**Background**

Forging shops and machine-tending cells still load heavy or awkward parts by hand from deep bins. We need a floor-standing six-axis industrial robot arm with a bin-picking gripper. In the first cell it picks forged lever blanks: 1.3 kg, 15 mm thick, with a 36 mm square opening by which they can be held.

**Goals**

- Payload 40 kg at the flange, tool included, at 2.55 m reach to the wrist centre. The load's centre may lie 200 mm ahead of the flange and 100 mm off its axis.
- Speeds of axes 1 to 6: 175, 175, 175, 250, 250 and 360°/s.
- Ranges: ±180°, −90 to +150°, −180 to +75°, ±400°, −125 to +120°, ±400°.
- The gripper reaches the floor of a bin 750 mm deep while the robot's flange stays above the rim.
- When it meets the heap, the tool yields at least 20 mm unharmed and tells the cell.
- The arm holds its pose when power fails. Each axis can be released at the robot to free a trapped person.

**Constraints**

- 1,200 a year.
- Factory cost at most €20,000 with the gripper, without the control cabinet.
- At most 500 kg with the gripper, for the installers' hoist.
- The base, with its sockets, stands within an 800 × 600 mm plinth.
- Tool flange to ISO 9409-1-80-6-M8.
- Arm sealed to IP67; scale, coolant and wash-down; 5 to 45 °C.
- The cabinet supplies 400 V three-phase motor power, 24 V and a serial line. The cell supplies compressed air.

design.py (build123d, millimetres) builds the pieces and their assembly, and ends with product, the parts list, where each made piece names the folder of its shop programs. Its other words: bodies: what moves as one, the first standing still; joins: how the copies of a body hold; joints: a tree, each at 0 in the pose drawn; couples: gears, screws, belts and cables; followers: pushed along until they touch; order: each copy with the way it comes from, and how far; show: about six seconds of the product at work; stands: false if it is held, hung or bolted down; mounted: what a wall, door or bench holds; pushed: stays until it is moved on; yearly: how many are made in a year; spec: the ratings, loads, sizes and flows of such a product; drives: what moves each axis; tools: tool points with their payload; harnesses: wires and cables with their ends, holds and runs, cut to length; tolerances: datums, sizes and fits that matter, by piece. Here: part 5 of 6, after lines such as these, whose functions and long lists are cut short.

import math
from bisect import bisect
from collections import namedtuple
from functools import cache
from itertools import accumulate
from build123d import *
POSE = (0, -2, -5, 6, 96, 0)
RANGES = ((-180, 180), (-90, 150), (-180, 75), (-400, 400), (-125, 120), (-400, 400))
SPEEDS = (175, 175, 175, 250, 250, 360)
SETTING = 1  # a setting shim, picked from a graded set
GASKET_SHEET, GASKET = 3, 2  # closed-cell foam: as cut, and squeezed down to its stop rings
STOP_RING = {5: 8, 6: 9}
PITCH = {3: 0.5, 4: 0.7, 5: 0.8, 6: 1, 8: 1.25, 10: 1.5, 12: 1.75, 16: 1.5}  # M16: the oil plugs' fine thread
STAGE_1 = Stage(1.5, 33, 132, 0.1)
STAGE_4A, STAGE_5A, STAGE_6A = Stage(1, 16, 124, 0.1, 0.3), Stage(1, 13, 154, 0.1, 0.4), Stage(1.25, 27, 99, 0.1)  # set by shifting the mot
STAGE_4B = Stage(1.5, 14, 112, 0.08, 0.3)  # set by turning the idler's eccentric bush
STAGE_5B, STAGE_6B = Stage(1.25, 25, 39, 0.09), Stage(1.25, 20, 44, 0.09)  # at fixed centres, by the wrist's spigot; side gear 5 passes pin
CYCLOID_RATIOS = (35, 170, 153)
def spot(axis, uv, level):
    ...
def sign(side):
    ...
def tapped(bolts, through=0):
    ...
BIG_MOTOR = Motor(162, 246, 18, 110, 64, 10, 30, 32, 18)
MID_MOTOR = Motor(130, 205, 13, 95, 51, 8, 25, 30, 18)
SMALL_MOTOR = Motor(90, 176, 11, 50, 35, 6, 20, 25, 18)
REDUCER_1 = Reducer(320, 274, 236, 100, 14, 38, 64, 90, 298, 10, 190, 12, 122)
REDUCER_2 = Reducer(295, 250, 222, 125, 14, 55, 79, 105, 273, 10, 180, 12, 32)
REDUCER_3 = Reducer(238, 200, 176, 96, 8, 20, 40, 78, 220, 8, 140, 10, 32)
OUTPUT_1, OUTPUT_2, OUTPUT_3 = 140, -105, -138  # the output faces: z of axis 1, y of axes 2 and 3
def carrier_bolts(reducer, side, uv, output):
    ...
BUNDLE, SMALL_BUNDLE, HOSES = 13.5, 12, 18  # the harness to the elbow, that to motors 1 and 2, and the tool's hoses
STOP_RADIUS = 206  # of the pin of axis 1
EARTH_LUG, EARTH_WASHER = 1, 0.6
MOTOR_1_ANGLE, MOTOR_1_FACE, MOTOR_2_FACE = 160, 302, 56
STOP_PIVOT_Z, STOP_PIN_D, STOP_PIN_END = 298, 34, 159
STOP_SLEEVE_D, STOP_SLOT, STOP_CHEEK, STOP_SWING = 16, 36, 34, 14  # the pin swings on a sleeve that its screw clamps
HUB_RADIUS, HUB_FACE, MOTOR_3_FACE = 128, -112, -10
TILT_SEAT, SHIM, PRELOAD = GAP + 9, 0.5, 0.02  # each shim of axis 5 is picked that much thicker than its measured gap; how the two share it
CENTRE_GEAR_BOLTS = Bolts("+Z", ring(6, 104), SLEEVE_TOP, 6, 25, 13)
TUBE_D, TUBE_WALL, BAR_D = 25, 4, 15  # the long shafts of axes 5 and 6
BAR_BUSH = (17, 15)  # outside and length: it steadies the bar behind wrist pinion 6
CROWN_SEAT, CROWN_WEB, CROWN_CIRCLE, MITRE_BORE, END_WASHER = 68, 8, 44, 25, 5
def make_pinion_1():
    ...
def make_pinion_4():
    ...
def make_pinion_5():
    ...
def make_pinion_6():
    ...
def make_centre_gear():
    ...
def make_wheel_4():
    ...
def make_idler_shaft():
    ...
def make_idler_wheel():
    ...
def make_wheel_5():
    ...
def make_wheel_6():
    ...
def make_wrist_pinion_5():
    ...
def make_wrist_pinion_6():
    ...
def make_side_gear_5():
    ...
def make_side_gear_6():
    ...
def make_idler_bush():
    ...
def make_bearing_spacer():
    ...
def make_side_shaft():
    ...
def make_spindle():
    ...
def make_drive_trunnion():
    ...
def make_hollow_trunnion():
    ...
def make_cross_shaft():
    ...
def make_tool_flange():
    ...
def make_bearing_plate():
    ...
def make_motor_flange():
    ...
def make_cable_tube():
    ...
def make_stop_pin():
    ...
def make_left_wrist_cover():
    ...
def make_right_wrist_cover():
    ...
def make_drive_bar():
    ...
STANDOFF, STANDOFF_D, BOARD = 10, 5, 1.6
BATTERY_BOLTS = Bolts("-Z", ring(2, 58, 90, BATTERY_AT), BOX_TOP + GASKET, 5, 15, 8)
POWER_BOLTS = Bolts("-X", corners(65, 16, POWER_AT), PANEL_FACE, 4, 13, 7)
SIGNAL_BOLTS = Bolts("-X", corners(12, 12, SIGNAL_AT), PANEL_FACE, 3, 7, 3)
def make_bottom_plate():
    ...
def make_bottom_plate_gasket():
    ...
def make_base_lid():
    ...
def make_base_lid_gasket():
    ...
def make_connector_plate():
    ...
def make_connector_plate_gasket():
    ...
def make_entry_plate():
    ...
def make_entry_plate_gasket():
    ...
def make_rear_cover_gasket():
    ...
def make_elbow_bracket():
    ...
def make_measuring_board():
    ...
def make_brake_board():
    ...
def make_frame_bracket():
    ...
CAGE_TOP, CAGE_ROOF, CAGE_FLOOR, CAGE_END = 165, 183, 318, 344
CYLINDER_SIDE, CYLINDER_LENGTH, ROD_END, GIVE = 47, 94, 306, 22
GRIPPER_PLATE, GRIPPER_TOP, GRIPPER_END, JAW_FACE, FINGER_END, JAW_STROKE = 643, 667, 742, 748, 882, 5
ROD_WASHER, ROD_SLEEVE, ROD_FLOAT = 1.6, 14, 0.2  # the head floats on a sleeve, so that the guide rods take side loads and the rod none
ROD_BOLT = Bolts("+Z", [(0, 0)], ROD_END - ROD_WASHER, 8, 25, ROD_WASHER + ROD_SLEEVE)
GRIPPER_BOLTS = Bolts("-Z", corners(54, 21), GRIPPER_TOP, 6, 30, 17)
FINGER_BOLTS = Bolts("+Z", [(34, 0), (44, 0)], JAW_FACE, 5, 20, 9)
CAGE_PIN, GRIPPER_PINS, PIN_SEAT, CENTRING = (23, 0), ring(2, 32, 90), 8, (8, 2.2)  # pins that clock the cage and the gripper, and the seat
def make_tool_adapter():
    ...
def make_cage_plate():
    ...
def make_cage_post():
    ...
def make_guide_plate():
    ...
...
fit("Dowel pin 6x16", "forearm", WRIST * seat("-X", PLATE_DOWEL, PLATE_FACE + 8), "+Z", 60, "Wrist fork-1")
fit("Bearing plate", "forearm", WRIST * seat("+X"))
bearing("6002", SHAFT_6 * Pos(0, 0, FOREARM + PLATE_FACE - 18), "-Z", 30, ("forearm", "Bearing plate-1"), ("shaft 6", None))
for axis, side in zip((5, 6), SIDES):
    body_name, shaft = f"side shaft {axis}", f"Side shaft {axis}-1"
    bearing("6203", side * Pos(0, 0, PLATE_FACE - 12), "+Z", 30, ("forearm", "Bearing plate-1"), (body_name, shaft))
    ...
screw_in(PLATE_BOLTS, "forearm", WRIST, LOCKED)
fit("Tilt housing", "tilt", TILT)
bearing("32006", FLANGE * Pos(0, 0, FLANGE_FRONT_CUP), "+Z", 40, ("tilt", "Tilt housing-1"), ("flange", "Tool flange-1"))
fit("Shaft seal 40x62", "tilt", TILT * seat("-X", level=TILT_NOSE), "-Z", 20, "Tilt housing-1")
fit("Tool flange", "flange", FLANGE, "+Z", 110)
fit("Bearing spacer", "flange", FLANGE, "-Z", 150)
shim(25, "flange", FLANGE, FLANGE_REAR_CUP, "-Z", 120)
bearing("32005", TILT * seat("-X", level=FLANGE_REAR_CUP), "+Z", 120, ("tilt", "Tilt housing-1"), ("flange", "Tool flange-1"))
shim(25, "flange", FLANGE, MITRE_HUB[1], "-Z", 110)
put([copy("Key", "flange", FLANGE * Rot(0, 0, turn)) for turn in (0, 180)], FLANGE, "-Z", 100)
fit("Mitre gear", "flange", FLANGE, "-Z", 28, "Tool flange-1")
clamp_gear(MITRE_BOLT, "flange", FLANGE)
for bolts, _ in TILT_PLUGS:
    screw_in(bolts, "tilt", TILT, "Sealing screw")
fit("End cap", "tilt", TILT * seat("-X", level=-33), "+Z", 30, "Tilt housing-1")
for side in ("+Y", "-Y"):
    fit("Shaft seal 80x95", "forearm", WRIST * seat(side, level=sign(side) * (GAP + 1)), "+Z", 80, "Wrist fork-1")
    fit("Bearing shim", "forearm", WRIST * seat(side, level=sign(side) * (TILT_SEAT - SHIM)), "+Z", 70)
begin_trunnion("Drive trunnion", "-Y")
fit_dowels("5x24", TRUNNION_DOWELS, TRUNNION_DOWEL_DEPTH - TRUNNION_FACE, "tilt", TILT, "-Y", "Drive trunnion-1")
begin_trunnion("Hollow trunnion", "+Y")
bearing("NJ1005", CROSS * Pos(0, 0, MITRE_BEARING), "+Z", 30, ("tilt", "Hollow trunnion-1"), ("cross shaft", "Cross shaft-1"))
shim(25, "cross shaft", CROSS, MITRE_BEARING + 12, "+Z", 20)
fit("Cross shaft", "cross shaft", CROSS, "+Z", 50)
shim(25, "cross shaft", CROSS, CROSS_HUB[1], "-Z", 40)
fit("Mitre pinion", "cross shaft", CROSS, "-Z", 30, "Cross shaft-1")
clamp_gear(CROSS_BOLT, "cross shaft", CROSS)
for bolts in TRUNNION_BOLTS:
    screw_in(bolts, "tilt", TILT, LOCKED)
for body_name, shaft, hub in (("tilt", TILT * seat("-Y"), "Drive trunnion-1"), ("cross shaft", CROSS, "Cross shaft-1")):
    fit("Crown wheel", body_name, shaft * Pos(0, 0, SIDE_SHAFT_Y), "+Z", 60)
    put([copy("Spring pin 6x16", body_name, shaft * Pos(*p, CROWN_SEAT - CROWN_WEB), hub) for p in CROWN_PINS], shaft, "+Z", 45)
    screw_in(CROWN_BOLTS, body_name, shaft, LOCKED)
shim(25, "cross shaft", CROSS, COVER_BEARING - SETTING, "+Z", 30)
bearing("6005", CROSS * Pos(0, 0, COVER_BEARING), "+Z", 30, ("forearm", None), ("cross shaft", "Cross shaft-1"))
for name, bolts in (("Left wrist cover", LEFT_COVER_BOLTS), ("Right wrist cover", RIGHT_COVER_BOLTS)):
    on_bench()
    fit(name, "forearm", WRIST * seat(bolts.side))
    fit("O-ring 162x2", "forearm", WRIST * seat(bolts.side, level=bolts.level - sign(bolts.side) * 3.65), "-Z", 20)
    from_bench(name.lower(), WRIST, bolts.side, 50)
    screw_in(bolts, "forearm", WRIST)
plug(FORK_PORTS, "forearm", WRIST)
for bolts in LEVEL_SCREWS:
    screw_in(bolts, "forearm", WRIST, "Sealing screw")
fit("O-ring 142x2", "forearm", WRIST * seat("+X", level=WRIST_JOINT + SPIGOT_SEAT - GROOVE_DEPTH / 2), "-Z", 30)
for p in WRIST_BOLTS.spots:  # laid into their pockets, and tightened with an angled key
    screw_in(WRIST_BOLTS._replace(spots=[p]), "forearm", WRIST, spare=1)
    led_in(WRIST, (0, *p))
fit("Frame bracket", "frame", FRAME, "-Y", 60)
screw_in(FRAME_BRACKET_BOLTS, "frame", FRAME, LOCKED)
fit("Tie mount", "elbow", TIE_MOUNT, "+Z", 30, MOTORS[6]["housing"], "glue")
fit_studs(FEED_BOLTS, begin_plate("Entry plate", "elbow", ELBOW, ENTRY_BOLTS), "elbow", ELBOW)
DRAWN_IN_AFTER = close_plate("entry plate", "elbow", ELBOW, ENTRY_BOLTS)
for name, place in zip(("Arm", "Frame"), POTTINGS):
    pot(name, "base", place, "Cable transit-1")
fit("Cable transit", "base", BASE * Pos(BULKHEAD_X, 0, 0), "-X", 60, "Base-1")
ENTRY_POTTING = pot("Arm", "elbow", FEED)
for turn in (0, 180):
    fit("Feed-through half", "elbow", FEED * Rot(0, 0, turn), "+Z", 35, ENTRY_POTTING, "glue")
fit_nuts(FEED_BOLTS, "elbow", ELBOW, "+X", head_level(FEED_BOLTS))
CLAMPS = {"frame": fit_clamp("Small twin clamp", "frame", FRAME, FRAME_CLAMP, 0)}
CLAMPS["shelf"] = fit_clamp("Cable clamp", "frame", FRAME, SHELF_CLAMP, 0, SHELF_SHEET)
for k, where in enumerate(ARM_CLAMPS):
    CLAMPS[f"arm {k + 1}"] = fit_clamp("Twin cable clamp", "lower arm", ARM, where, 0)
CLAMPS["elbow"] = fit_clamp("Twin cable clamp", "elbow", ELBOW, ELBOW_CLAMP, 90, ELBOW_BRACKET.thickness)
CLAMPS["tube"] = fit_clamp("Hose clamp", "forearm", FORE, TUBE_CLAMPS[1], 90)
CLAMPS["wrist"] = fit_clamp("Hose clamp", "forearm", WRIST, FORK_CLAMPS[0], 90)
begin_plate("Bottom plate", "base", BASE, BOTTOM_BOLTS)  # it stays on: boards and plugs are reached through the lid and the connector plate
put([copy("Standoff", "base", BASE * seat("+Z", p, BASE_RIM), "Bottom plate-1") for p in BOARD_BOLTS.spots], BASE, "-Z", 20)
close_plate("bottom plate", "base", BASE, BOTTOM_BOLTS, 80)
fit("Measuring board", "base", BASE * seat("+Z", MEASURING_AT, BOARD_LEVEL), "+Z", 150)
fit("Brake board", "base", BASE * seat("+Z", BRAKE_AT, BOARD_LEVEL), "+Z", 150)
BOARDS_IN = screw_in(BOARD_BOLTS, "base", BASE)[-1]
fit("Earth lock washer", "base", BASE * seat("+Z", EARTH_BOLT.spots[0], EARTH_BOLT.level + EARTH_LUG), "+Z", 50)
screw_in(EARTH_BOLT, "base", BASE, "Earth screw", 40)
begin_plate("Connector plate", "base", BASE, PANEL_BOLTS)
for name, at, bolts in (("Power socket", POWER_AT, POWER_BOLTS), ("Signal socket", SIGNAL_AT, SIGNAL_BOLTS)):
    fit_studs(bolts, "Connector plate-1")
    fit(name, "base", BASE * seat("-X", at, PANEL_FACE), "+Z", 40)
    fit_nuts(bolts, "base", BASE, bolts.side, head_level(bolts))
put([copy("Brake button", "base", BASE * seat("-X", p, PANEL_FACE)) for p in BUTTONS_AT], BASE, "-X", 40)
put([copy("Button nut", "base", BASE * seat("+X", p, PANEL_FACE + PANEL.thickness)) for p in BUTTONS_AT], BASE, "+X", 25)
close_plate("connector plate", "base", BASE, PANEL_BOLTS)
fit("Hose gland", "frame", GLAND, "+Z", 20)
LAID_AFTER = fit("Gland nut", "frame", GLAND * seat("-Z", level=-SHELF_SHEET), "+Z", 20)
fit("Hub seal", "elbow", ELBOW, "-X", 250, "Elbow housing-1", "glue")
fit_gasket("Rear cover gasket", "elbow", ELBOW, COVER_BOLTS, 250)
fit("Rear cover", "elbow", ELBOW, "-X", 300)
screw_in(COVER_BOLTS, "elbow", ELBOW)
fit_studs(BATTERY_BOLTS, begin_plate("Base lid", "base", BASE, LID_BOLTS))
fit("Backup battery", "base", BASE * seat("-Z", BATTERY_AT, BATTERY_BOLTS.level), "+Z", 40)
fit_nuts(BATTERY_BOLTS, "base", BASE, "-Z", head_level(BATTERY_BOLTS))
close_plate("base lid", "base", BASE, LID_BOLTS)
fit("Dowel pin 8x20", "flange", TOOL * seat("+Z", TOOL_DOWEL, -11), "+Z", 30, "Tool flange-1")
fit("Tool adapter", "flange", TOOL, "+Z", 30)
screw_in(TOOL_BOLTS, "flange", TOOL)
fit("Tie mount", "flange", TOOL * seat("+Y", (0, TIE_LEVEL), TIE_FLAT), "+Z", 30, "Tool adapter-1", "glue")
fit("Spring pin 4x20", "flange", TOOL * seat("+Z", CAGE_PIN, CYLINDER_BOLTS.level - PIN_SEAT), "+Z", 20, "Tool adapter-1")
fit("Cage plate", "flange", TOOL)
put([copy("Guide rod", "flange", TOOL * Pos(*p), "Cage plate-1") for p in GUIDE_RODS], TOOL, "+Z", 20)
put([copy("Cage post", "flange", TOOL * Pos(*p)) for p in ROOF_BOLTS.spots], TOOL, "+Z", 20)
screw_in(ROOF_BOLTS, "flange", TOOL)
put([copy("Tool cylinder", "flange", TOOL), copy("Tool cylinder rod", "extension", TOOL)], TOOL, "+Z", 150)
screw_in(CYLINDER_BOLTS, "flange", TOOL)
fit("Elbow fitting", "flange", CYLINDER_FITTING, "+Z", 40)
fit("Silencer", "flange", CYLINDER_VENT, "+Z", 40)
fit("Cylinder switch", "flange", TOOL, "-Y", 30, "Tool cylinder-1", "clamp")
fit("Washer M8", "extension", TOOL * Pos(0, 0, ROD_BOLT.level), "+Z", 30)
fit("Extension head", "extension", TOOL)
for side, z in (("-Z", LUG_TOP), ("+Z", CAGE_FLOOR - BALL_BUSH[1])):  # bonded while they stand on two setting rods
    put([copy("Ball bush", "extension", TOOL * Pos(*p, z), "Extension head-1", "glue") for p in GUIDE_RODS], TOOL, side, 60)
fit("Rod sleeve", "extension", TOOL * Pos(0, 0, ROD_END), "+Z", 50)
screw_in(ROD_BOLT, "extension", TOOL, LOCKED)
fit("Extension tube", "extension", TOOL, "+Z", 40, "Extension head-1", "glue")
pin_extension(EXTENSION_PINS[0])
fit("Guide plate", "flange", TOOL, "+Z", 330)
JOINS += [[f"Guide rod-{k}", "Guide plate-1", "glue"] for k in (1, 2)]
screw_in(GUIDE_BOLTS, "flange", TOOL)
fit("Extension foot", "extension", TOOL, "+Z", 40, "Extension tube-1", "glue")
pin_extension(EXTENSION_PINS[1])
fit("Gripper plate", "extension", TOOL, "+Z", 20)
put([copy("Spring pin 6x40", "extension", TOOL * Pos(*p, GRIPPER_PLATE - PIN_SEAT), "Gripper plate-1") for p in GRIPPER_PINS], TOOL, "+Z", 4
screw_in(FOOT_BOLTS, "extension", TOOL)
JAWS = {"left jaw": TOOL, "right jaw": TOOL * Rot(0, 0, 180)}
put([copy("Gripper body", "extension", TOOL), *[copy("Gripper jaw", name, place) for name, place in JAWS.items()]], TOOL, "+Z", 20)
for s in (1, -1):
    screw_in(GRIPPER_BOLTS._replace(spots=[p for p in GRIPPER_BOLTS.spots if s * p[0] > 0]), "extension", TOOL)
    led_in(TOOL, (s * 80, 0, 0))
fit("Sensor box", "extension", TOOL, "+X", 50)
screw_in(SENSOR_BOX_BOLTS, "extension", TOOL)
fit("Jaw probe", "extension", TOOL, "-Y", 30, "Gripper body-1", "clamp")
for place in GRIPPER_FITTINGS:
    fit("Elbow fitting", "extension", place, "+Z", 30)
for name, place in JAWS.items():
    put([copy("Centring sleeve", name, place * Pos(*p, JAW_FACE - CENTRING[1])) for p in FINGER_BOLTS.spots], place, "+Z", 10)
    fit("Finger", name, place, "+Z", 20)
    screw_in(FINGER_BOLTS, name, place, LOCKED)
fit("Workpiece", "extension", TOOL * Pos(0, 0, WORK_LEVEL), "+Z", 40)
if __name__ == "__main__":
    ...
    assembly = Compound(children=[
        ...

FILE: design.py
        AT["Drive bar"][0] * make_drive_bar(),  # Drive bar-1
        AT["Frame bracket"][0] * make_frame_bracket(),  # Frame bracket-1
        AT["Extension tube"][0] * make_extension_tube(),  # Extension tube-1
        AT["Pinion 1"][0] * make_pinion_1(),  # Pinion 1-1
        AT["Pinion 4"][0] * make_pinion_4(),  # Pinion 4-1
        AT["Pinion 5"][0] * make_pinion_5(),  # Pinion 5-1
        AT["Pinion 6"][0] * make_pinion_6(),  # Pinion 6-1
        AT["Centre gear"][0] * make_centre_gear(),  # Centre gear-1
        AT["Wheel 4"][0] * make_wheel_4(),  # Wheel 4-1
        AT["Idler shaft"][0] * make_idler_shaft(),  # Idler shaft-1
        AT["Idler wheel"][0] * make_idler_wheel(),  # Idler wheel-1
        AT["Wheel 5"][0] * make_wheel_5(),  # Wheel 5-1
        AT["Wheel 6"][0] * make_wheel_6(),  # Wheel 6-1
        AT["Wrist pinion 5"][0] * make_wrist_pinion_5(),  # Wrist pinion 5-1
        AT["Wrist pinion 6"][0] * make_wrist_pinion_6(),  # Wrist pinion 6-1
        AT["Side shaft 5"][0] * make_side_shaft(),  # Side shaft 5-1
        AT["Side shaft 6"][0] * make_side_shaft(),  # Side shaft 6-1
        AT["Spindle"][0] * make_spindle(),  # Spindle-1
        AT["Drive trunnion"][0] * make_drive_trunnion(),  # Drive trunnion-1
        AT["Hollow trunnion"][0] * make_hollow_trunnion(),  # Hollow trunnion-1
        AT["Cross shaft"][0] * make_cross_shaft(),  # Cross shaft-1
        AT["Tool flange"][0] * make_tool_flange(),  # Tool flange-1
        AT["Bearing plate"][0] * make_bearing_plate(),  # Bearing plate-1
        AT["Motor flange"][0] * make_motor_flange(),  # Motor flange-1
        AT["Cable tube"][0] * make_cable_tube(),  # Cable tube-1
        AT["Stop pin"][0] * make_stop_pin(),  # Stop pin-1
        AT["Left wrist cover"][0] * make_left_wrist_cover(),  # Left wrist cover-1
        AT["Right wrist cover"][0] * make_right_wrist_cover(),  # Right wrist cover-1
        AT["Bottom plate"][0] * make_bottom_plate(),  # Bottom plate-1
        AT["Bottom plate gasket"][0] * make_bottom_plate_gasket(),  # Bottom plate gasket-1
        AT["Base lid"][0] * make_base_lid(),  # Base lid-1
        AT["Base lid gasket"][0] * make_base_lid_gasket(),  # Base lid gasket-1
        AT["Connector plate"][0] * make_connector_plate(),  # Connector plate-1
        AT["Connector plate gasket"][0] * make_connector_plate_gasket(),  # Connector plate gasket-1
        AT["Entry plate"][0] * make_entry_plate(),  # Entry plate-1
        AT["Entry plate gasket"][0] * make_entry_plate_gasket(),  # Entry plate gasket-1
        AT["Rear cover gasket"][0] * make_rear_cover_gasket(),  # Rear cover gasket-1
        AT["Elbow bracket"][0] * make_elbow_bracket(),  # Elbow bracket-1
        AT["Measuring board"][0] * make_measuring_board(),  # Measuring board-1
        AT["Brake board"][0] * make_brake_board(),  # Brake board-1
        AT["Tool adapter"][0] * make_tool_adapter(),  # Tool adapter-1
        AT["Cage plate"][0] * make_cage_plate(),  # Cage plate-1
        *[place * make_cage_post() for place in AT["Cage post"]],  # Cage post
        AT["Guide plate"][0] * make_guide_plate(),  # Guide plate-1
        AT["Extension head"][0] * make_extension_head(),  # Extension head-1
        AT["Extension foot"][0] * make_extension_foot(),  # Extension foot-1
        AT["Gripper plate"][0] * make_gripper_plate(),  # Gripper plate-1
        *[place * make_finger() for place in AT["Finger"]],  # Finger
        AT["Idler bush"][0] * make_idler_bush(),  # Idler bush-1
        AT["Side gear 5"][0] * make_side_gear_5(),  # Side gear 5-1
        AT["Side gear 6"][0] * make_side_gear_6(),  # Side gear 6-1
        AT["Bearing spacer"][0] * make_bearing_spacer(),  # Bearing spacer-1
        AT["Shoulder motor housing"][0] * make_motor_housing(BIG_MOTOR),  # Shoulder motor housing-1
        AT["Shoulder motor stator"][0] * make_motor_stator(BIG_MOTOR),  # Shoulder motor stator-1
        AT["Shoulder motor rotor"][0] * make_motor_rotor(BIG_MOTOR),  # Shoulder motor rotor-1
        AT["Shoulder motor brake"][0] * make_motor_brake(BIG_MOTOR),  # Shoulder motor brake-1
        AT["Shoulder motor resolver"][0] * make_motor_resolver(BIG_MOTOR),  # Shoulder motor resolver-1
        AT["Shoulder motor cover"][0] * make_motor_cover(BIG_MOTOR),  # Shoulder motor cover-1
        *[place * make_motor_housing(MID_MOTOR) for place in AT["Main motor housing"]],  # Main motor housing
        *[place * make_motor_stator(MID_MOTOR) for place in AT["Main motor stator"]],  # Main motor stator
        *[place * make_motor_rotor(MID_MOTOR) for place in AT["Main motor rotor"]],  # Main motor rotor
        *[place * make_motor_brake(MID_MOTOR) for place in AT["Main motor brake"]],  # Main motor brake
        *[place * make_motor_resolver(MID_MOTOR) for place in AT["Main motor resolver"]],  # Main motor resolver
        *[place * make_motor_cover(MID_MOTOR) for place in AT["Main motor cover"]],  # Main motor cover
        *[place * make_motor_housing(SMALL_MOTOR) for place in AT["Wrist motor housing"]],  # Wrist motor housing
        *[place * make_motor_stator(SMALL_MOTOR) for place in AT["Wrist motor stator"]],  # Wrist motor stator
        *[place * make_motor_rotor(SMALL_MOTOR) for place in AT["Wrist motor rotor"]],  # Wrist motor rotor
        *[place * make_motor_brake(SMALL_MOTOR) for place in AT["Wrist motor brake"]],  # Wrist motor brake
        *[place * make_motor_resolver(SMALL_MOTOR) for place in AT["Wrist motor resolver"]],  # Wrist motor resolver
        *[place * make_motor_cover(SMALL_MOTOR) for place in AT["Wrist motor cover"]],  # Wrist motor cover
        AT["Reducer 1 case"][0] * make_reducer_case(REDUCER_1),  # Reducer 1 case-1
        AT["Reducer 1 carrier"][0] * make_reducer_carrier(REDUCER_1),  # Reducer 1 carrier-1
        AT["Reducer 2 case"][0] * make_reducer_case(REDUCER_2),  # Reducer 2 case-1
        AT["Reducer 2 carrier"][0] * make_reducer_carrier(REDUCER_2),  # Reducer 2 carrier-1
        AT["Reducer 3 case"][0] * make_reducer_case(REDUCER_3),  # Reducer 3 case-1
        AT["Reducer 3 carrier"][0] * make_reducer_carrier(REDUCER_3),  # Reducer 3 carrier-1
        AT["Reducer 1 input sleeve"][0] * make_reducer_sleeve(),  # Reducer 1 input sleeve-1
        AT["Reducer 2 input gear"][0] * make_reducer_input_gear(REDUCER_2, MOTOR_2_FACE - OUTPUT_2),  # Reducer 2 input gear-1
        AT["Reducer 3 input gear"][0] * make_reducer_input_gear(REDUCER_3, MOTOR_3_FACE - OUTPUT_3),  # Reducer 3 input gear-1
        AT["Reducer 2 O-ring"][0] * make_o_ring(REDUCER_2.body - 5.4, 3),  # Reducer 2 O-ring-1
        AT["Reducer 3 O-ring"][0] * make_o_ring(REDUCER_3.body - 5.4, 3),  # Reducer 3 O-ring-1
        *[place * make_radial_bearing_ring(RADIAL_BEARINGS["6002"], True) for place in AT["Bearing 6002 outer ring"]],  # Bearing 6002 outer ring
        *[place * make_radial_bearing_ring(RADIAL_BEARINGS["6005"], True) for place in AT["Bearing 6005 outer ring"]],  # Bearing 6005 outer ring
        *[place * make_radial_bearing_ring(RADIAL_BEARINGS["6203"], True) for place in AT["Bearing 6203 outer ring"]],  # Bearing 6203 outer ring
        *[place * make_roller_bearing_ring(ROLLER_BEARINGS["32920"], True) for place in AT["Bearing 32920 outer ring"]],  # Bearing 32920 outer ring
        AT["Bearing 32006 outer ring"][0] * make_roller_bearing_ring(ROLLER_BEARINGS["32006"], True),  # Bearing 32006 outer ring-1
        AT["Bearing 32005 outer ring"][0] * make_roller_bearing_ring(ROLLER_BEARINGS["32005"], True),  # Bearing 32005 outer ring-1
        *[place * make_angular_bearing_ring(TILT_BEARING, True) for place in AT["Bearing 71816 outer ring"]],  # Bearing 71816 outer ring
        *[place * make_radial_bearing_ring(RADIAL_BEARINGS["6002"], False) for place in AT["Bearing 6002 inner ring"]],  # Bearing 6002 inner ring
        *[place * make_radial_bearing_ring(RADIAL_BEARINGS["6005"], False) for place in AT["Bearing 6005 inner ring"]],  # Bearing 6005 inner ring
        *[place * make_radial_bearing_ring(RADIAL_BEARINGS["6203"], False) for place in AT["Bearing 6203 inner ring"]],  # Bearing 6203 inner ring
        AT["Bearing NJ202 outer ring"][0] * make_radial_bearing_ring(RADIAL_BEARINGS["NJ202"], True),  # Bearing NJ202 outer ring-1
        AT["Bearing NJ202 inner ring"][0] * make_radial_bearing_ring(RADIAL_BEARINGS["NJ202"], False),  # Bearing NJ202 inner ring-1
        AT["Bearing 6007 outer ring"][0] * make_radial_bearing_ring(RADIAL_BEARINGS["6007"], True),  # Bearing 6007 outer ring-1
        AT["Bearing 6007 inner ring"][0] * make_radial_bearing_ring(RADIAL_BEARINGS["6007"], False),  # Bearing 6007 inner ring-1
        *[place * make_radial_bearing_ring(RADIAL_BEARINGS["NJ203"], True) for place in AT["Bearing NJ203 outer ring"]],  # Bearing NJ203 outer ring
        *[place * make_radial_bearing_ring(RADIAL_BEARINGS["NJ203"], False) for place in AT["Bearing NJ203 inner ring"]],  # Bearing NJ203 inner ring
        AT["Bearing NJ1005 outer ring"][0] * make_radial_bearing_ring(RADIAL_BEARINGS["NJ1005"], True),  # Bearing NJ1005 outer ring-1
        AT["Bearing NJ1005 inner ring"][0] * make_radial_bearing_ring(RADIAL_BEARINGS["NJ1005"], False),  # Bearing NJ1005 inner ring-1
        *[place * make_roller_bearing_ring(ROLLER_BEARINGS["32920"], False) for place in AT["Bearing 32920 inner ring"]],  # Bearing 32920 inner ring
        AT["Bearing 32006 inner ring"][0] * make_roller_bearing_ring(ROLLER_BEARINGS["32006"], False),  # Bearing 32006 inner ring-1
        AT["Bearing 32005 inner ring"][0] * make_roller_bearing_ring(ROLLER_BEARINGS["32005"], False),  # Bearing 32005 inner ring-1
        *[place * make_angular_bearing_ring(TILT_BEARING, False) for place in AT["Bearing 71816 inner ring"]],  # Bearing 71816 inner ring
        AT["Shaft seal 70x90"][0] * make_shaft_seal(70, 90, 10),  # Shaft seal 70x90-1
        AT["Shaft seal 125x150"][0] * make_shaft_seal(125, 150, 12),  # Shaft seal 125x150-1
        *[place * make_shaft_seal(80, 95, 7) for place in AT["Shaft seal 80x95"]],  # Shaft seal 80x95
        AT["Shaft seal 40x62"][0] * make_shaft_seal(40, 62, 7),  # Shaft seal 40x62-1
        *[place * make_shaft_seal(25, 40, 7) for place in AT["Shaft seal 25x40"]],  # Shaft seal 25x40
        AT["Shaft seal 15x25"][0] * make_shaft_seal(15, 25, 5),  # Shaft seal 15x25-1
        AT["O-ring 268x3"][0] * make_o_ring(268.6, 3),  # O-ring 268x3-1
        AT["O-ring 166x2"][0] * make_o_ring(166.4, 2),  # O-ring 166x2-1
        *[place * make_o_ring(162.4, 2) for place in AT["O-ring 162x2"]],  # O-ring 162x2
        AT["O-ring 142x2"][0] * make_o_ring(143, 2),  # O-ring 142x2-1
        AT["O-ring 106x2"][0] * make_o_ring(106.4, 2),  # O-ring 106x2-1
        *[place * make_o_ring(91.4, 2) for place in AT["O-ring 91x2"]],  # O-ring 91x2
        AT["O-ring 66x2"][0] * make_o_ring(66.9, 2),  # O-ring 66x2-1
        *[place * make_o_ring(46.4, 2) for place in AT["O-ring 46x2"]],  # O-ring 46x2
        *[place * make_washer(10.5, 32, END_WASHER) for place in AT["Shaft end washer"]],  # Shaft end washer
        AT["Earth lock washer"][0] * make_washer(5.3, 10, EARTH_WASHER),  # Earth lock washer-1
        AT["Pivot sleeve"][0] * make_washer(12.2, STOP_SLEEVE_D, STOP_SLOT),  # Pivot sleeve-1
        AT["Rod sleeve"][0] * make_washer(8.2, 10, ROD_SLEEVE),  # Rod sleeve-1
        AT["Washer M8"][0] * make_washer(8.4, 16, ROD_WASHER),  # Washer M8-1
        *[place * make_washer(94, 99.8, SHIM + PRELOAD) for place in AT["Bearing shim"]],  # Bearing shim
        *[place * make_washer(5.3, STOP_RING[5], GASKET) for place in AT["Gasket stop ring M5"]],  # Gasket stop ring M5
        *[place * make_washer(6.3, STOP_RING[6], GASKET) for place in AT["Gasket stop ring M6"]],  # Gasket stop ring M6
        AT["Bar bush"][0] * make_washer(BAR_D + 0.06, BAR_BUSH[0] + 0.04, BAR_BUSH[1]),  # Bar bush-1
        *[place * make_washer(17.1, 24, SETTING) for place in AT["Setting shim 17"]],  # Setting shim 17

        *[place * make_washer(25.1, 31.5, SETTING) for place in AT["Setting shim 25"]],  # Setting shim 25
        *[place * make_washer(5.3, CENTRING[0], 2 * CENTRING[1] - 0.4) for place in AT["Centring sleeve"]],  # Centring sleeve
        *[place * make_lock_nut(3) for place in AT["Lock nut M3"]],  # Lock nut M3
        *[place * make_lock_nut(4) for place in AT["Lock nut M4"]],  # Lock nut M4
        *[place * make_lock_nut(5) for place in AT["Lock nut M5"]],  # Lock nut M5
        *[place * make_stud(3, SIGNAL_BOLTS.length) for place in AT["Press-in stud M3"]],  # Press-in stud M3
        *[place * make_stud(4, POWER_BOLTS.length) for place in AT["Press-in stud M4"]],  # Press-in stud M4
        *[place * make_stud(5, BATTERY_BOLTS.length) for place in AT["Press-in stud M5"]],  # Press-in stud M5
        AT["Cable clamp"][0] * make_cable_clamp(BUNDLE),  # Cable clamp-1
        *[place * make_cable_clamp(BUNDLE, HOSES) for place in AT["Twin cable clamp"]],  # Twin cable clamp
        AT["Small twin clamp"][0] * make_cable_clamp(SMALL_BUNDLE, SMALL_BUNDLE),  # Small twin clamp-1
        *[place * make_cable_clamp(HOSES) for place in AT["Hose clamp"]],  # Hose clamp
        AT["Hose gland"][0] * make_gland(HOSES),  # Hose gland-1
        AT["Gland nut"][0] * make_thin_nut(32, 36, 4),  # Gland nut-1
        *[place * make_thin_nut(12, 14, 2.5) for place in AT["Button nut"]],  # Button nut
        AT["Backup battery"][0] * make_battery(),  # Backup battery-1
        AT["Arm buffer"][0] * make_arm_buffer(),  # Arm buffer-1
        *[place * make_bevel_pinion() for place in AT["Bevel pinion"]],  # Bevel pinion
        *[place * make_brake_button() for place in AT["Brake button"]],  # Brake button
        *[place * make_button_screw(5, 12) for place in AT["Button screw M5x12"]],  # Button screw M5x12
        *[place * make_button_screw(6, 8) for place in AT["Sealing screw M6x8"]],  # Sealing screw M6x8
        AT["Cable transit"][0] * make_cable_transit(),  # Cable transit-1
        *[place * make_cap_screw(3, 6) for place in AT["Cap screw M3x6"]],  # Cap screw M3x6
        *[place * make_cap_screw(4, 12) for place in AT["Cap screw M4x12"]],  # Cap screw M4x12
        *[place * make_cap_screw(4, 40) for place in AT["Cap screw M4x40"]],  # Cap screw M4x40
        *[place * make_cap_screw(5, 16) for place in AT["Cap screw M5x16"]],  # Cap screw M5x16
        *[place * make_cap_screw(5, 20) for place in AT["Cap screw M5x20"]],  # Cap screw M5x20
        *[place * make_cap_screw(5, 120) for place in AT["Cap screw M5x120"]],  # Cap screw M5x120
        *[place * make_cap_screw(6, 20) for place in AT["Cap screw M6x20"]],  # Cap screw M6x20
        *[place * make_cap_screw(6, 25) for place in AT["Cap screw M6x25"]],  # Cap screw M6x25
        *[place * make_cap_screw(6, 30) for place in AT["Cap screw M6x30"]],  # Cap screw M6x30
        AT["Cap screw M8x20"][0] * make_cap_screw(8, 20),  # Cap screw M8x20-1
        *[place * make_cap_screw(8, 25) for place in AT["Cap screw M8x25"]],  # Cap screw M8x25
        *[place * make_cap_screw(8, 30) for place in AT["Cap screw M8x30"]],  # Cap screw M8x30
        *[place * make_cap_screw(8, 35) for place in AT["Cap screw M8x35"]],  # Cap screw M8x35
        *[place * make_cap_screw(8, 40) for place in AT["Cap screw M8x40"]],  # Cap screw M8x40
        *[place * make_cap_screw(10, 30) for place in AT["Cap screw M10x30"]],  # Cap screw M10x30
        *[place * make_cap_screw(10, 35) for place in AT["Cap screw M10x35"]],  # Cap screw M10x35
        *[place * make_cap_screw(10, 40) for place in AT["Cap screw M10x40"]],  # Cap screw M10x40
        *[place * make_cap_screw(12, 40) for place in AT["Cap screw M12x40"]],  # Cap screw M12x40
        *[place * make_cap_screw(5, 10) for place in AT["Cap screw, thread lock, M5x10"]],  # Cap screw, thread lock, M5x10
        *[place * make_cap_screw(5, 20) for place in AT["Cap screw, thread lock, M5x20"]],  # Cap screw, thread lock, M5x20
        *[place * make_cap_screw(6, 16) for place in AT["Cap screw, thread lock, M6x16"]],  # Cap screw, thread lock, M6x16
        *[place * make_cap_screw(6, 25) for place in AT["Cap screw, thread lock, M6x25"]],  # Cap screw, thread lock, M6x25
        *[place * make_cap_screw(8, 16) for place in AT["Cap screw, thread lock, M8x16"]],  # Cap screw, thread lock, M8x16
        *[place * make_cap_screw(8, 25) for place in AT["Cap screw, thread lock, M8x25"]],  # Cap screw, thread lock, M8x25
        AT["Cap screw, thread lock, M12x80"][0] * make_cap_screw(12, 80),  # Cap screw, thread lock, M12x80-1
        *[place * make_crown_wheel() for place in AT["Crown wheel"]],  # Crown wheel
        *[place * make_damper() for place in AT["Damper"]],  # Damper
        *[place * make_dowel_pin(5, 24) for place in AT["Dowel pin 5x24"]],  # Dowel pin 5x24
        AT["Dowel pin 6x16"][0] * make_dowel_pin(6, 16),  # Dowel pin 6x16-1
        *[place * make_dowel_pin(8, 20) for place in AT["Dowel pin 8x20"]],  # Dowel pin 8x20
        AT["Earth screw M5x12"][0] * make_cap_screw(5, 12),  # Earth screw M5x12-1
        *[place * make_cap_screw(10, 25) for place in AT["Cap screw, thread lock, M10x25"]],  # Cap screw, thread lock, M10x25
        *[place * make_cap_screw(5, 35) for place in AT["Cap screw, thread lock, M5x35"]],  # Cap screw, thread lock, M5x35
        *[place * make_cap_screw(8, 60) for place in AT["Cap screw M8x60"]],  # Cap screw M8x60
        *[place * make_cap_screw(4, 16) for place in AT["Cap screw, thread lock, M4x16"]],  # Cap screw, thread lock, M4x16
        *[place * make_elbow_fitting() for place in AT["Elbow fitting"]],  # Elbow fitting
        AT["End cap"][0] * make_end_cap(),  # End cap-1
        AT["Gripper body"][0] * make_gripper_body(),  # Gripper body-1
        *[place * make_gripper_jaw() for place in AT["Gripper jaw"]],  # Gripper jaw
        AT["Hub seal"][0] * make_hub_seal(),  # Hub seal-1
        *[place * make_key() for place in AT["Key"]],  # Key
        AT["Hub key 25"][0] * make_hub_key(25),  # Hub key 25-1
        *[place * make_hub_key(40) for place in AT["Hub key 40"]],  # Hub key 40
        AT["Locknut"][0] * make_locknut(),  # Locknut-1
        AT["Mitre gear"][0] * make_mitre_gear(),  # Mitre gear-1
        AT["Mitre pinion"][0] * make_mitre_pinion(),  # Mitre pinion-1
        *[place * make_oil_plug() for place in AT["Oil plug"]],  # Oil plug
        AT["Power socket"][0] * make_power_socket(),  # Power socket-1
        AT["Sensor box"][0] * make_sensor_box(),  # Sensor box-1
        AT["Signal socket"][0] * make_signal_socket(),  # Signal socket-1
        AT["Silencer"][0] * make_silencer(),  # Silencer-1
        *[place * make_standoff() for place in AT["Standoff"]],  # Standoff
        *[place * make_tie_mount() for place in AT["Tie mount"]],  # Tie mount
        AT["Tool cylinder"][0] * make_tool_cylinder(),  # Tool cylinder-1
        AT["Tool cylinder rod"][0] * make_tool_cylinder_rod(),  # Tool cylinder rod-1
        AT["Workpiece"][0] * make_workpiece(),  # Workpiece-1
        *[place * make_spring_pin(6, 30) for place in AT["Spring pin 6x30"]],  # Spring pin 6x30
        *[place * make_spring_pin(4, 20) for place in AT["Spring pin 4x20"]],  # Spring pin 4x20
        AT["Spring pin 4x30"][0] * make_spring_pin(4, 30),  # Spring pin 4x30-1
        *[place * make_spring_pin(6, 16) for place in AT["Spring pin 6x16"]],  # Spring pin 6x16
        *[place * make_spring_pin(6, 24) for place in AT["Spring pin 6x24"]],  # Spring pin 6x24
        *[place * make_spring_pin(6, 50) for place in AT["Spring pin 6x50"]],  # Spring pin 6x50
        *[place * make_spring_pin(6, 40) for place in AT["Spring pin 6x40"]],  # Spring pin 6x40
        AT["Circlip"][0] * make_circlip(),  # Circlip-1
        *[place * make_cable_bush() for place in AT["Cable bush"]],  # Cable bush
        *[place * make_grooved_pin() for place in AT["Grooved pin"]],  # Grooved pin
        *[place * make_potting(BUNDLE) for place in AT["Arm harness potting"]],  # Arm harness potting
        AT["Frame harness potting"][0] * make_potting(SMALL_BUNDLE),  # Frame harness potting-1
        *[place * make_feed_through_half() for place in AT["Feed-through half"]],  # Feed-through half
        AT["Cylinder switch"][0] * make_cylinder_switch(),  # Cylinder switch-1
        AT["Jaw probe"][0] * make_jaw_probe(),  # Jaw probe-1
        *[place * make_guide_rod() for place in AT["Guide rod"]],  # Guide rod
        *[place * make_ball_bush() for place in AT["Ball bush"]],  # Ball bush
    ])


# ---------------------------------------------------------------- product
WHITE = "#ecebe2 paint"
IRON, CAST_ALUMINIUM, ALUMINIUM = "ductile iron", "aluminium A356", "aluminium 6061-T6"
GEAR_STEEL, SHAFT_STEEL, SHEET_STEEL, FOAM = "case-hardening steel 16MnCr5", "alloy steel 42CrMo4", "steel DC01", "foam"


def made(name, material, finish, **more):
    return {name: {"folder": name.lower().replace(" ", "_"), "material": material, "finish": finish, **more}}


def bought(name, sold_as, material, finish, grams, threads=None, **more):
    return {name: {"bought": sold_as, "material": material, "finish": finish, "grams": grams, **({"threads": threads} if threads else {}), **more}}


def thread(d, pitch, start, end, male=False):
    return {"male": male, "d": d, "pitch": pitch, "from": list(start), "to": list(end)}


def threads_of(bolts):
    return [thread(h.d, PITCH[h.d], spot(h.side, h.uv, h.level), spot(h.side, h.uv, h.level - sign(h.side) * h.depth)) for h in tapped(bolts)]


def motor_pieces(kind, rating, grams):
    sold_as = f"AC servo motor {rating}, with resolver, IP67 with its round sockets"
    parts = (("housing", "aluminium", WHITE), ("stator", "electrical steel and copper", "copper"), ("rotor", "steel", "bright steel"),
             ("brake", "steel", "blackened steel"), ("resolver", "steel", "brass"), ("cover", "aluminium", WHITE))
    return {k: v for (part, material, finish), g in zip(parts, grams) for k, v in bought(f"{kind} motor {part}", sold_as, material, finish, g).items()}


def reducer_pieces(axis, reducer, size, grams):
    sold_as = f"cycloidal reducer {size}, {CYCLOID_RATIOS[axis - 1]} to 1, with angular contact main bearings and lip seal"
    return {**bought(f"Reducer {axis} case", sold_as, "steel", "blackened steel", grams[0]),
            **bought(f"Reducer {axis} carrier", sold_as, "steel", "grey steel", grams[1], threads_of(carrier_bolts(reducer, "-Z", (0, 0), 0))),
            **(bought("Reducer 1 input sleeve", sold_as, "steel", "bright steel", grams[2], threads_of(CENTRE_GEAR_BOLTS)) if axis == 1 else
               {**bought(f"Reducer {axis} input gear", sold_as, "steel", "bright steel", grams[2]), **bought(f"Reducer {axis} O-ring", sold_as, "rubber", "black rubber", 6)})}


def bearing_pieces(name, sold_as, grams):
    return {k: v for part, g in zip(("outer", "inner"), grams) for k, v in bought(f"Bearing {name} {part} ring", sold_as, "bearing steel 100Cr6", "ground steel", g).items()}


def hinge(name, on, link, side, at=(0, 0, 0), moves=None, **more):
    return {"name": name, "type": "hinge", "on": on, "moves": moves or name, "at": point(link, *at), "axis": way(link, side), **more}


def main_axis(k, on, moves, link, side, at=(0, 0, 0)):
    return hinge(f"axis {k}", on, link, side, at, moves, range=[end - POSE[k - 1] for end in RANGES[k - 1]])


def geared(follows, drive, ratio, *between, **more):
    return {"follows": follows, "drive": drive, "ratio": ratio, "between": list(between), **more}


def placed(side, spots, level, d, zone):
    return [{"at": list(spot(side, p, level - 3 * sign(side))), "d": d, "position": zone} for p in spots]


def seats(*bores, **more):
    return [{"at": list(spot(side, uv, level)), "d": d, "size": "H8", **more} for side, uv, level, d in bores]


def step_up(stage):
    return -stage.wheel / stage.pinion


TORQUES = ((1100, 3400), (3460, 7000), (1230, 3200), (180, 280), (170, 250), (68, 120))  # rated and peak at the joint, N m; the controller keeps the peaks to what gears and bearings bear
# The train of axis 5 also holds the torque of axis 6, 238 N m together: at 92.4 to 1 its motor gives 296 and its brake 370
STANDARDS = {"Cap screw": "ISO4762", LOCKED: "ISO4762", "Earth screw": "ISO4762", "Button screw": "ISO7380", "Dowel pin": "ISO2338", "Lock nut": "ISO10511", "Washer": "ISO7089"}  # cap screws of class 12.9
GRIPPER, CYLINDER = "parallel gripper, air cylinder bore 40, 10 mm a jaw", "short-stroke air cylinder, bore 32, stroke 25, through-bolted"
SEALED_FACES = [("Nose housing-1", "Elbow housing-1"), ("Drive trunnion-1", "Tilt housing-1"), ("Hollow trunnion-1", "Tilt housing-1")]
BEVEL_SET = "bevel gear set, module 2, shank pinion of 16 and wheel of 80 teeth, hardened on the teeth and lapped"
MITRE_SET = "bevel gear set, module 3, 20 and 24 teeth, 25 degrees, bores 25 with four flats and with two keyways, hardened and lapped"

product = {
    "name": "Six-axis industrial robot arm with a bin-picking gripper",
    "yearly": 1200,
    "pieces": {
        **made("Base", IRON, WHITE),
        **made("Frame", IRON, WHITE),
        **made("Lower arm", IRON, WHITE),
        **made("Elbow housing", CAST_ALUMINIUM, WHITE),
        **made("Nose housing", CAST_ALUMINIUM, WHITE),
        **made("Rear cover", CAST_ALUMINIUM, WHITE),
        **made("Forearm tube", CAST_ALUMINIUM, WHITE),
        **made("Wrist fork", CAST_ALUMINIUM, WHITE),
        **made("Tilt housing", IRON, WHITE),
        **made("Drive tube", SHAFT_STEEL, "bright steel"),
        **made("Drive bar", SHAFT_STEEL, "bright steel"),
        **made("Frame bracket", SHEET_STEEL, "zinc steel"),
        **made("Extension tube", ALUMINIUM, "black anodised"),
        **made("Pinion 1", GEAR_STEEL, "grey steel"),
        **made("Pinion 4", GEAR_STEEL, "grey steel"),
        **made("Pinion 5", GEAR_STEEL, "grey steel"),
        **made("Pinion 6", GEAR_STEEL, "grey steel"),
        **made("Centre gear", GEAR_STEEL, "grey steel"),
        **made("Wheel 4", SHAFT_STEEL, "grey steel"),
        **made("Idler shaft", GEAR_STEEL, "grey steel"),
        **made("Idler wheel", SHAFT_STEEL, "grey steel"),
        **made("Wheel 5", SHAFT_STEEL, "grey steel"),
        **made("Wheel 6", SHAFT_STEEL, "grey steel"),
        **made("Wrist pinion 5", GEAR_STEEL, "grey steel"),
        **made("Wrist pinion 6", GEAR_STEEL, "grey steel"),
        **made("Side gear 5", GEAR_STEEL, "grey steel"),
        **made("Side gear 6", GEAR_STEEL, "grey steel"),
        **made("Side shaft 5", SHAFT_STEEL, "ground steel", folder="side_shaft"),
        **made("Side shaft 6", SHAFT_STEEL, "ground steel", folder="side_shaft"),
        **made("Spindle", IRON, WHITE),
        **made("Drive trunnion", SHAFT_STEEL, "ground steel"),
        **made("Hollow trunnion", SHAFT_STEEL, "ground steel"),
        **made("Cross shaft", SHAFT_STEEL, "ground steel"),
        **made("Tool flange", SHAFT_STEEL, "nickel"),
        **made("Bearing plate", ALUMINIUM, "aluminium"),
        **made("Motor flange", ALUMINIUM, "aluminium"),
        **made("Cable tube", "steel C45", "ground steel"),
        **made("Stop pin", SHAFT_STEEL, "zinc steel"),
        **made("Left wrist cover", ALUMINIUM, WHITE),
        **made("Right wrist cover", ALUMINIUM, WHITE),
        **made("Bottom plate", SHEET_STEEL, "zinc steel"),
        **made("Bottom plate gasket", FOAM, "black rubber"),
        **made("Base lid", SHEET_STEEL, WHITE),
        **made("Base lid gasket", FOAM, "black rubber"),
        **made("Connector plate", SHEET_STEEL, "zinc steel"),
        **made("Connector plate gasket", FOAM, "black rubber"),
        **made("Entry plate", SHEET_STEEL, WHITE),
        **made("Entry plate gasket", FOAM, "black rubber"),
        **made("Rear cover gasket", FOAM, "black rubber"),
        **made("Elbow bracket", SHEET_STEEL, "zinc steel"),
        **made("Measuring board", "FR4", "green"),
        **made("Brake board", "FR4", "green"),
        **made("Tool adapter", ALUMINIUM, "aluminium"),
        **made("Cage plate", ALUMINIUM, "black anodised"),
        **made("Cage post", ALUMINIUM, "black anodised"),
        **made("Guide plate", ALUMINIUM, "black anodised"),
        **made("Extension head", ALUMINIUM, "aluminium"),
        **made("Extension foot", ALUMINIUM, "black anodised"),
        **made("Gripper plate", ALUMINIUM, "black anodised"),
        **made("Finger", SHAFT_STEEL, "grey steel"),
        **made("Idler bush", "steel C45", "bright steel"),
        **made("Bearing spacer", "steel C45", "bright steel"),
        **motor_pieces("Shoulder", "400 V 19 A, 5 kW at 2000 rpm, 24 N m rated, 72 N m peak, 5000 rpm at most, brake 32 N m 24 V", (3900, 9300, 5200, 3000, 200, 400)),
        **motor_pieces("Main", "400 V 7.5 A, 3 kW at 3000 rpm, 9.5 N m rated, 29 N m peak, 5000 rpm at most, brake 16 N m 24 V", (2300, 5600, 3100, 1800, 200, 250)),
        **motor_pieces("Wrist", "400 V 2.5 A, 1 kW at 3000 rpm, 3.2 N m rated, 9.6 N m peak, 5000 rpm at most, brake 4 N m 24 V", (850, 1800, 950, 600, 150, 100)),
        **reducer_pieces(1, REDUCER_1, "size 200, hollow", (14000, 28000, 3500)),
        **reducer_pieces(2, REDUCER_2, "size 380", (12000, 31000, 600)),
        **reducer_pieces(3, REDUCER_3, "size 160", (6500, 15000, 450)),
        **bought("Crown wheel", BEVEL_SET, GEAR_STEEL, "grey steel", 1150),
        **bought("Bevel pinion", BEVEL_SET, GEAR_STEEL, "grey steel", 195),
        **bought("Mitre gear", MITRE_SET, GEAR_STEEL, "grey steel", 340),
        **bought("Mitre pinion", MITRE_SET, GEAR_STEEL, "grey steel", 220),
        **{f"Bearing {name} {part} ring": {"bought": f"BEARING {name}"} for name in BALL_BEARINGS for part in ("outer", "inner")},
        **bearing_pieces("32920", "taper roller bearing 32920, 100 x 140 x 25", (380, 760)),
        **bearing_pieces("32006", "taper roller bearing 32006, 30 x 55 x 17", (55, 115)),
        **bearing_pieces("32005", "taper roller bearing 32005, 25 x 47 x 15", (37, 73)),
        **bearing_pieces("71816", "angular contact ball bearing 71816, 80 x 100 x 10", (70, 80)),
        **bearing_pieces("6007", "deep groove ball bearing 6007, 35 x 62 x 14", (100, 55)),
        **bearing_pieces("NJ202", "cylindrical roller bearing NJ202, 15 x 35 x 11", (35, 14)),
        **bearing_pieces("NJ203", "cylindrical roller bearing NJ203, 17 x 40 x 12", (50, 20)),
        **bearing_pieces("NJ1005", "cylindrical roller bearing NJ1005, 25 x 47 x 12", (58, 26)),
        **bought("Bar bush", "wrapped PTFE-lined plain bush 15 x 17 x 15", "bronze", "bronze", 6),
        **bought("Circlip", "bore circlip DIN 472 62 x 2", "spring steel", "blackened steel", 12, flexible=True),
        **bought("Grooved pin", "grooved pin ISO 8740 6 x 12", "steel", "bright steel", 2.7),
        **{k: v for name in AT if name.startswith("Spring pin") for d, length in [map(int, name.split()[-1].split("x"))] for k, v in bought(
            name, f"slotted spring pin ISO 8752 {d} x {length}, heavy duty", "spring steel", "blackened steel", round(d * d * length / 270, 1)).items()},
        **bought("Setting shim 25", "ground shim ring 25 x 31.5 x 1, from a set of 0.7 to 1.3 in steps of 0.02", "spring steel", "bright steel", 2.2),
        **bought("Setting shim 17", "ground shim ring 17 x 24 x 1, from a set of 0.7 to 1.3 in steps of 0.02", "spring steel", "bright steel", 1.7),
        **bought("Sealing screw M6x8", "button head sealing screw M6 x 8, with a seal under its head", "steel", "zinc steel", 3, [thread(6, 1, (0, 0, 0), (0, 0, -8), True)]),
        **bought("Shaft seal 70x90", "rotary shaft seal 70 x 90 x 10, FKM", "rubber", "black rubber", 50),
        **bought("Shaft seal 125x150", "rotary shaft seal 125 x 150 x 12, FKM", "rubber", "black rubber", 140),
        **bought("Shaft seal 80x95", "rotary shaft seal 80 x 95 x 7, FKM", "rubber", "black rubber", 30),
        **bought("Shaft seal 40x62", "rotary shaft seal 40 x 62 x 7, FKM", "rubber", "black rubber", 22),
        **bought("Shaft seal 25x40", "rotary shaft seal 25 x 40 x 7, FKM", "rubber", "black rubber", 10),
        **bought("Shaft seal 15x25", "rotary shaft seal 15 x 25 x 5, FKM", "rubber", "black rubber", 3),
        **bought("O-ring 268x3", "O-ring 268 x 3, NBR", "rubber", "black rubber", 8),
        **bought("O-ring 166x2", "O-ring 166 x 2, NBR", "rubber", "black rubber", 2),
        **bought("O-ring 162x2", "O-ring 162 x 2, NBR", "rubber", "black rubber", 2),
        **bought("O-ring 142x2", "O-ring 142 x 2, NBR", "rubber", "black rubber", 2),
        **bought("O-ring 106x2", "O-ring 106 x 2, NBR", "rubber", "black rubber", 1.3),
        **bought("O-ring 91x2", "O-ring 91 x 2, NBR", "rubber", "black rubber", 1.1),
        **bought("O-ring 66x2", "O-ring 66 x 2, NBR", "rubber", "black rubber", 0.8),
        **bought("O-ring 46x2", "O-ring 46 x 2, NBR", "rubber", "black rubber", 0.6),
        **bought("End cap", "sealing end cap 50 x 7, rubber on steel", "rubber", WHITE, 15),
        **{name: {"bought": f"{STANDARDS[kind]} {size}"} for name in AT for kind, _, size in [name.rpartition(" ")] if kind in STANDARDS},
        **bought("Earth lock washer", "serrated lock washer DIN 6798 A 5.3", "spring steel", "zinc steel", 0.3),
        **bought("Pivot sleeve", "spacer sleeve 12.2 x 16 x 36, hardened", "steel", "bright steel", 24),
        **bought("Rod sleeve", "spacer sleeve 8.2 x 10 x 14, hardened", "steel", "bright steel", 3),
        **bought("Bearing shim", "ground shim ring 94 x 99.8 x 0.5, from a set of 0.3 to 0.9 in steps of 0.02", "spring steel", "bright steel", 3),
        **{k: v for d, outside in STOP_RING.items() for k, v in bought(f"Gasket stop ring M{d}", f"spacer ring {d + 0.3} x {outside} x {GASKET}", "stainless steel", "stainless steel", 0.5).items()},
        **{k: v for b in (SIGNAL_BOLTS, POWER_BOLTS, BATTERY_BOLTS) for k, v in bought(
            f"Press-in stud M{b.size}", f"self-clinching flush stud M{b.size} x {b.length + 3}", "steel", "zinc steel", round(b.size ** 2 * (b.length + 3) / 160, 1), [thread(b.size, PITCH[b.size], (0, 0, 0), (0, 0, b.length), True)]).items()},
        **bought("Cable transit", "slit push-in cable transit block for two plugs of 24 mm, EPDM", "rubber", "black rubber", 110),
        **bought("Arm harness potting", "polyurethane potting resin, cast round each lead as a plug 24 x 30", "polyurethane", "black plastic", 9),
        **bought("Frame harness potting", "polyurethane potting resin, cast round each lead as a plug 24 x 30, small bundle", "polyurethane", "black plastic", 11),
        **bought("Feed-through half", "half shell of a split flanged feed-through, bore 24, with flange gasket", "aluminium", WHITE, 23),
        **bought("Cable bush", "push-in bell-mouth bush for a 62 mm bore", "PA6", "black plastic", 27),
        **bought("Hub seal", "self-adhesive closed-cell foam angle 31 x 27 x 5", "foam", "light grey rubber", 20),
        **bought("Shaft end washer", "hardened washer 10.5 x 32 x 5", "steel", "blackened steel", 28),
        **bought("Key", "parallel key DIN6885 B 8 x 7 x 18", "steel C45", "bright steel", 8),
        **bought("Hub key 25", "parallel key DIN6885 A 5 x 5 x 25", "steel C45", "bright steel", 4.7),
        **bought("Hub key 40", "parallel key DIN6885 A 5 x 5 x 40", "steel C45", "bright steel", 7.6),
        **bought("Locknut", "bearing locknut KM20, M100 x 2, set with thread lock", "steel", "blackened steel", 680, [thread(100, 2, (0, 0, 0), (0, 0, 18))]),
        **bought("Oil plug", "screw plug DIN908 M16x1.5, with sealing ring", "steel", "zinc steel", 24, [thread(16, 1.5, (0, 0, 0), (0, 0, -12), True)]),
        **bought("Standoff", "blind self-clinching standoff M3 x 13", "steel", "zinc steel", 2, [thread(3, 0.5, (0, 0, STANDOFF), (0, 0, STANDOFF - 7))]),
        **bought("Damper", "polyurethane stop block 44 x 44 x 34, with steel sleeves", "polyurethane", "#f4f2e4 plastic", 70),
        **bought("Arm buffer", "rubber buffer 52 x 60 x 20, with steel sleeve", "rubber", "dark grey rubber", 70),
        **bought("Cable clamp", f"cable clamp {BUNDLE} mm, two screws", "PA6", "grey plastic", 16),
        **bought("Hose clamp", "cable clamp 18 mm, two screws", "PA6", "grey plastic", 14),
        **bought("Twin cable clamp", f"twin cable clamp {BUNDLE} and {HOSES} mm, two screws", "PA6", "grey plastic", 26),
        **bought("Small twin clamp", f"twin cable clamp 2 x {SMALL_BUNDLE} mm, two screws", "PA6", "grey plastic", 30),
        **bought("Tie mount", "adhesive cable tie mount 28 x 28", "PA6", "white plastic", 2),
        **bought("Hose gland", "cable gland M32 x 1.5, split insert 18 mm", "brass", "nickel", 72, [thread(32, 1.5, (0, 0, 0), (0, 0, -10), True)]),
        **bought("Gland nut", "locknut M32 x 1.5", "brass", "nickel", 11, [thread(32, 1.5, (0, 0, 0), (0, 0, 4))]),

        **bought("Power socket", "heavy-duty bulkhead connector 24 B, modular, 500 V, 4 pins of 40 A for motor 2, 24 of 16 A and earth, with flange gasket", "aluminium", "grey paint", 260),
        **bought("Signal socket", "circular flange socket M23, 6 pins, with flange gasket", "brass", "nickel", 45),
        **bought("Brake button", "panel push button 12 mm with guard collar, momentary, IP67, 24 V 5 A", "PA6", "black plastic", 8, [thread(12, 0.75, (0, 0, 0), (0, 0, -18), True)]),
        **bought("Button nut", "panel nut M12 x 0.75", "brass", "nickel", 1, [thread(12, 0.75, (0, 0, 0), (0, 0, 2.5))]),
        **bought("Backup battery", "primary lithium backup pack 7.2 V, in a holder", "ABS", "black plastic", 70),
        **bought("Tool cylinder", CYLINDER, "aluminium", "aluminium", 370, [thread(PORT, 0.907, (0, CYLINDER_SIDE / 2, z), (0, 16, z)) for z in CYLINDER_PORTS]),
        **bought("Tool cylinder rod", CYLINDER, "stainless steel", "stainless steel", 74, [thread(8, 1.25, (0, 0, ROD_BOLT.level), (0, 0, ROD_BOLT.level - 14))]),
        **bought("Gripper body", GRIPPER, "aluminium", "aluminium", 1250, [*threads_of(GRIPPER_BOLTS), *[thread(PORT, 0.907, (GRIPPER_HALF, y, GRIPPER_PORTS[1]), (GRIPPER_HALF - 7.5, y, GRIPPER_PORTS[1])) for y in (-9, 9)]]),
        **bought("Gripper jaw", GRIPPER, "steel", "ground steel", 170, threads_of(FINGER_BOLTS)),
        **bought("Sensor box", "gripper position sensor unit 24 V, M8 socket", "PBT-GF30", "black plastic", 40),
        **bought("Jaw probe", "magnetic position probe for a gripper's slot, clamp-in, with lead and M8 plug", "PBT-GF30", "black plastic", 2),
        **bought("Cylinder switch", "magnetic cylinder switch 24 V PNP, clamp-in, with lead", "PBT-GF30", "black plastic", 2),
        **bought("Elbow fitting", "push-in elbow G1/8, 8 mm tube", "brass", "#2a7fd0 plastic", 14, [thread(PORT, 0.907, (0, 0, 0), (0, 0, -6), True)]),
        **bought("Guide rod", "hardened and ground linear shaft 12 h6 x 155, chamfered", "hardened shaft steel", "ground steel", 137),
        **bought("Ball bush", "linear ball bush 12 x 21 x 30, standard, 410 N, with wipers", "bearing steel 100Cr6", "ground steel", 32),
        **bought("Centring sleeve", "centring sleeve 5.3 x 8 x 4", "steel", "bright steel", 0.9),
        **bought("Workpiece", "forged lever blank, as picked from the bin", "steel", "#5a4632 paint", 1300, prop=True),
        **bought("Silencer", "sintered silencer G1/8", "brass", "brass", 6, [thread(PORT, 0.907, (0, 0, 0), (0, 0, -6), True)]),
    },
    "bodies": BODIES,
    "joins": JOINS + [[*pair, "glue"] for pair in SEALED_FACES],  # these faces are screwed, with a flange sealant that parts for service
    "joints": [
        main_axis(1, "base", "frame", BASE, "+Z", (0, 0, 190)),
        main_axis(2, "frame", "lower arm", ARM, "+Y", (0, -45, 0)),
        main_axis(3, "lower arm", "elbow", ELBOW, "+Y", (0, -95, 0)),
        main_axis(4, "elbow", "forearm", FORE, "+X", (270, 0, 0)),
        main_axis(5, "forearm", "tilt", WRIST, "+Y"),
        main_axis(6, "tilt", "flange", TILT, "+X", (75, 0, 0)),
        hinge("centre gear", "frame", FRAME, "+Z", (0, 0, 200)),
        hinge("idler", "elbow", IDLER, "+Z", (0, 0, 150)),
        hinge("shaft 5", "forearm", SHAFT_5, "+Z", (0, 0, 600)),
        hinge("shaft 6", "forearm", SHAFT_6, "+Z", (0, 0, 600)),
        *[hinge(f"side shaft {axis}", "forearm", side, "+Z", (0, 0, -140)) for axis, side in zip((5, 6), SIDES)],
        hinge("cross shaft", "forearm", CROSS, "+Z", (0, 0, 70)),
        *[hinge(f"rotor {axis}", "frame" if axis < 3 else "elbow", MOTORS[axis]["place"], "+Z" if axis < 4 else "-Z", (0, 0, 60)) for axis in range(1, 7)],
        hinge("stop pin", "frame", FRAME, "+X", (STOP_RADIUS, 0, STOP_PIVOT_Z), range=[-STOP_SWING, STOP_SWING], holds_by="load"),
        {"name": "give", "type": "slide", "on": "flange", "moves": "extension", "at": point(TOOL, 0, 0, CAGE_FLOOR), "axis": way(TOOL, "-Z"), "range": [0, GIVE]},
        # the jaws move together and have 10 each; the workpiece stops them half way out, and only the free half is listed
        *[{"name": name, "type": "slide", "on": "extension", "moves": name, "at": point(place, 28, 0, GRIPPER_END - 10), "axis": way(place, "-X"), "range": [0, JAW_STROKE]} for name, place in JAWS.items()],
    ],
    # rotors 5 and 6 also turn with axis 4, and the cross shaft with axis 5; each couple names its main drive only
    "couples": [
        geared("centre gear", "axis 1", CYCLOID_RATIOS[0], "Reducer 1 input sleeve-1", "Reducer 1 carrier-1", unit=True),
        geared("rotor 1", "centre gear", step_up(STAGE_1), "Pinion 1-1", "Centre gear-1"),
        geared("rotor 2", "axis 2", CYCLOID_RATIOS[1], "Reducer 2 input gear-1", "Reducer 2 carrier-1", unit=True),
        geared("rotor 3", "axis 3", -CYCLOID_RATIOS[2], "Reducer 3 input gear-1", "Reducer 3 carrier-1", unit=True),
        geared("idler", "axis 4", step_up(STAGE_4B), "Idler shaft-1", "Wheel 4-1"),
        geared("rotor 4", "idler", step_up(STAGE_4A), "Pinion 4-1", "Idler wheel-1"),
        geared("side shaft 5", "axis 5", -BEVEL_RATIO, "Bevel pinion-1", "Crown wheel-1"),
        geared("shaft 5", "side shaft 5", step_up(STAGE_5B), "Wrist pinion 5-1", "Side gear 5-1"),
        geared("rotor 5", "shaft 5", step_up(STAGE_5A), "Pinion 5-1", "Wheel 5-1"),
        geared("cross shaft", "axis 6", -MITRE_RATIO, "Mitre pinion-1", "Mitre gear-1"),
        geared("side shaft 6", "cross shaft", BEVEL_RATIO, "Bevel pinion-2", "Crown wheel-2"),
        geared("shaft 6", "side shaft 6", step_up(STAGE_6B), "Wrist pinion 6-1", "Side gear 6-1"),
        geared("rotor 6", "shaft 6", step_up(STAGE_6A), "Pinion 6-1", "Wheel 6-1"),
    ],
    "followers": [{"joint": "stop pin", "between": ["Stop pin-1", "Base-1"], "pushed": True}],
    "drives": [  # motor 6 turns with axis 4 as well as with axis 5
        *[{"joint": f"axis {k}", "by": [MOTORS[k]["stator"], MOTORS[k]["rotor"]], "rated": rated, "peak": peak, "speed": speed, "brake": True, **({"with": f"axis {k - 1}"} if k > 4 else {})}
          for k, (rated, peak), speed in zip(range(1, 7), TORQUES, SPEEDS)],
        {"joint": "give", "by": ["Tool cylinder-1", "Tool cylinder rod-1"], "rated": 400, "peak": 480, "speed": 200},
        *[{"joint": name, "by": ["Gripper body-1", f"Gripper jaw-{k + 1}"], "rated": 350, "peak": 370, "speed": 60} for k, name in enumerate(JAWS)],
    ],
    "tools": [{"on": "Tool flange-1", "at": point(TOOL, 0, 0, 0), "payload_kg": 40}],
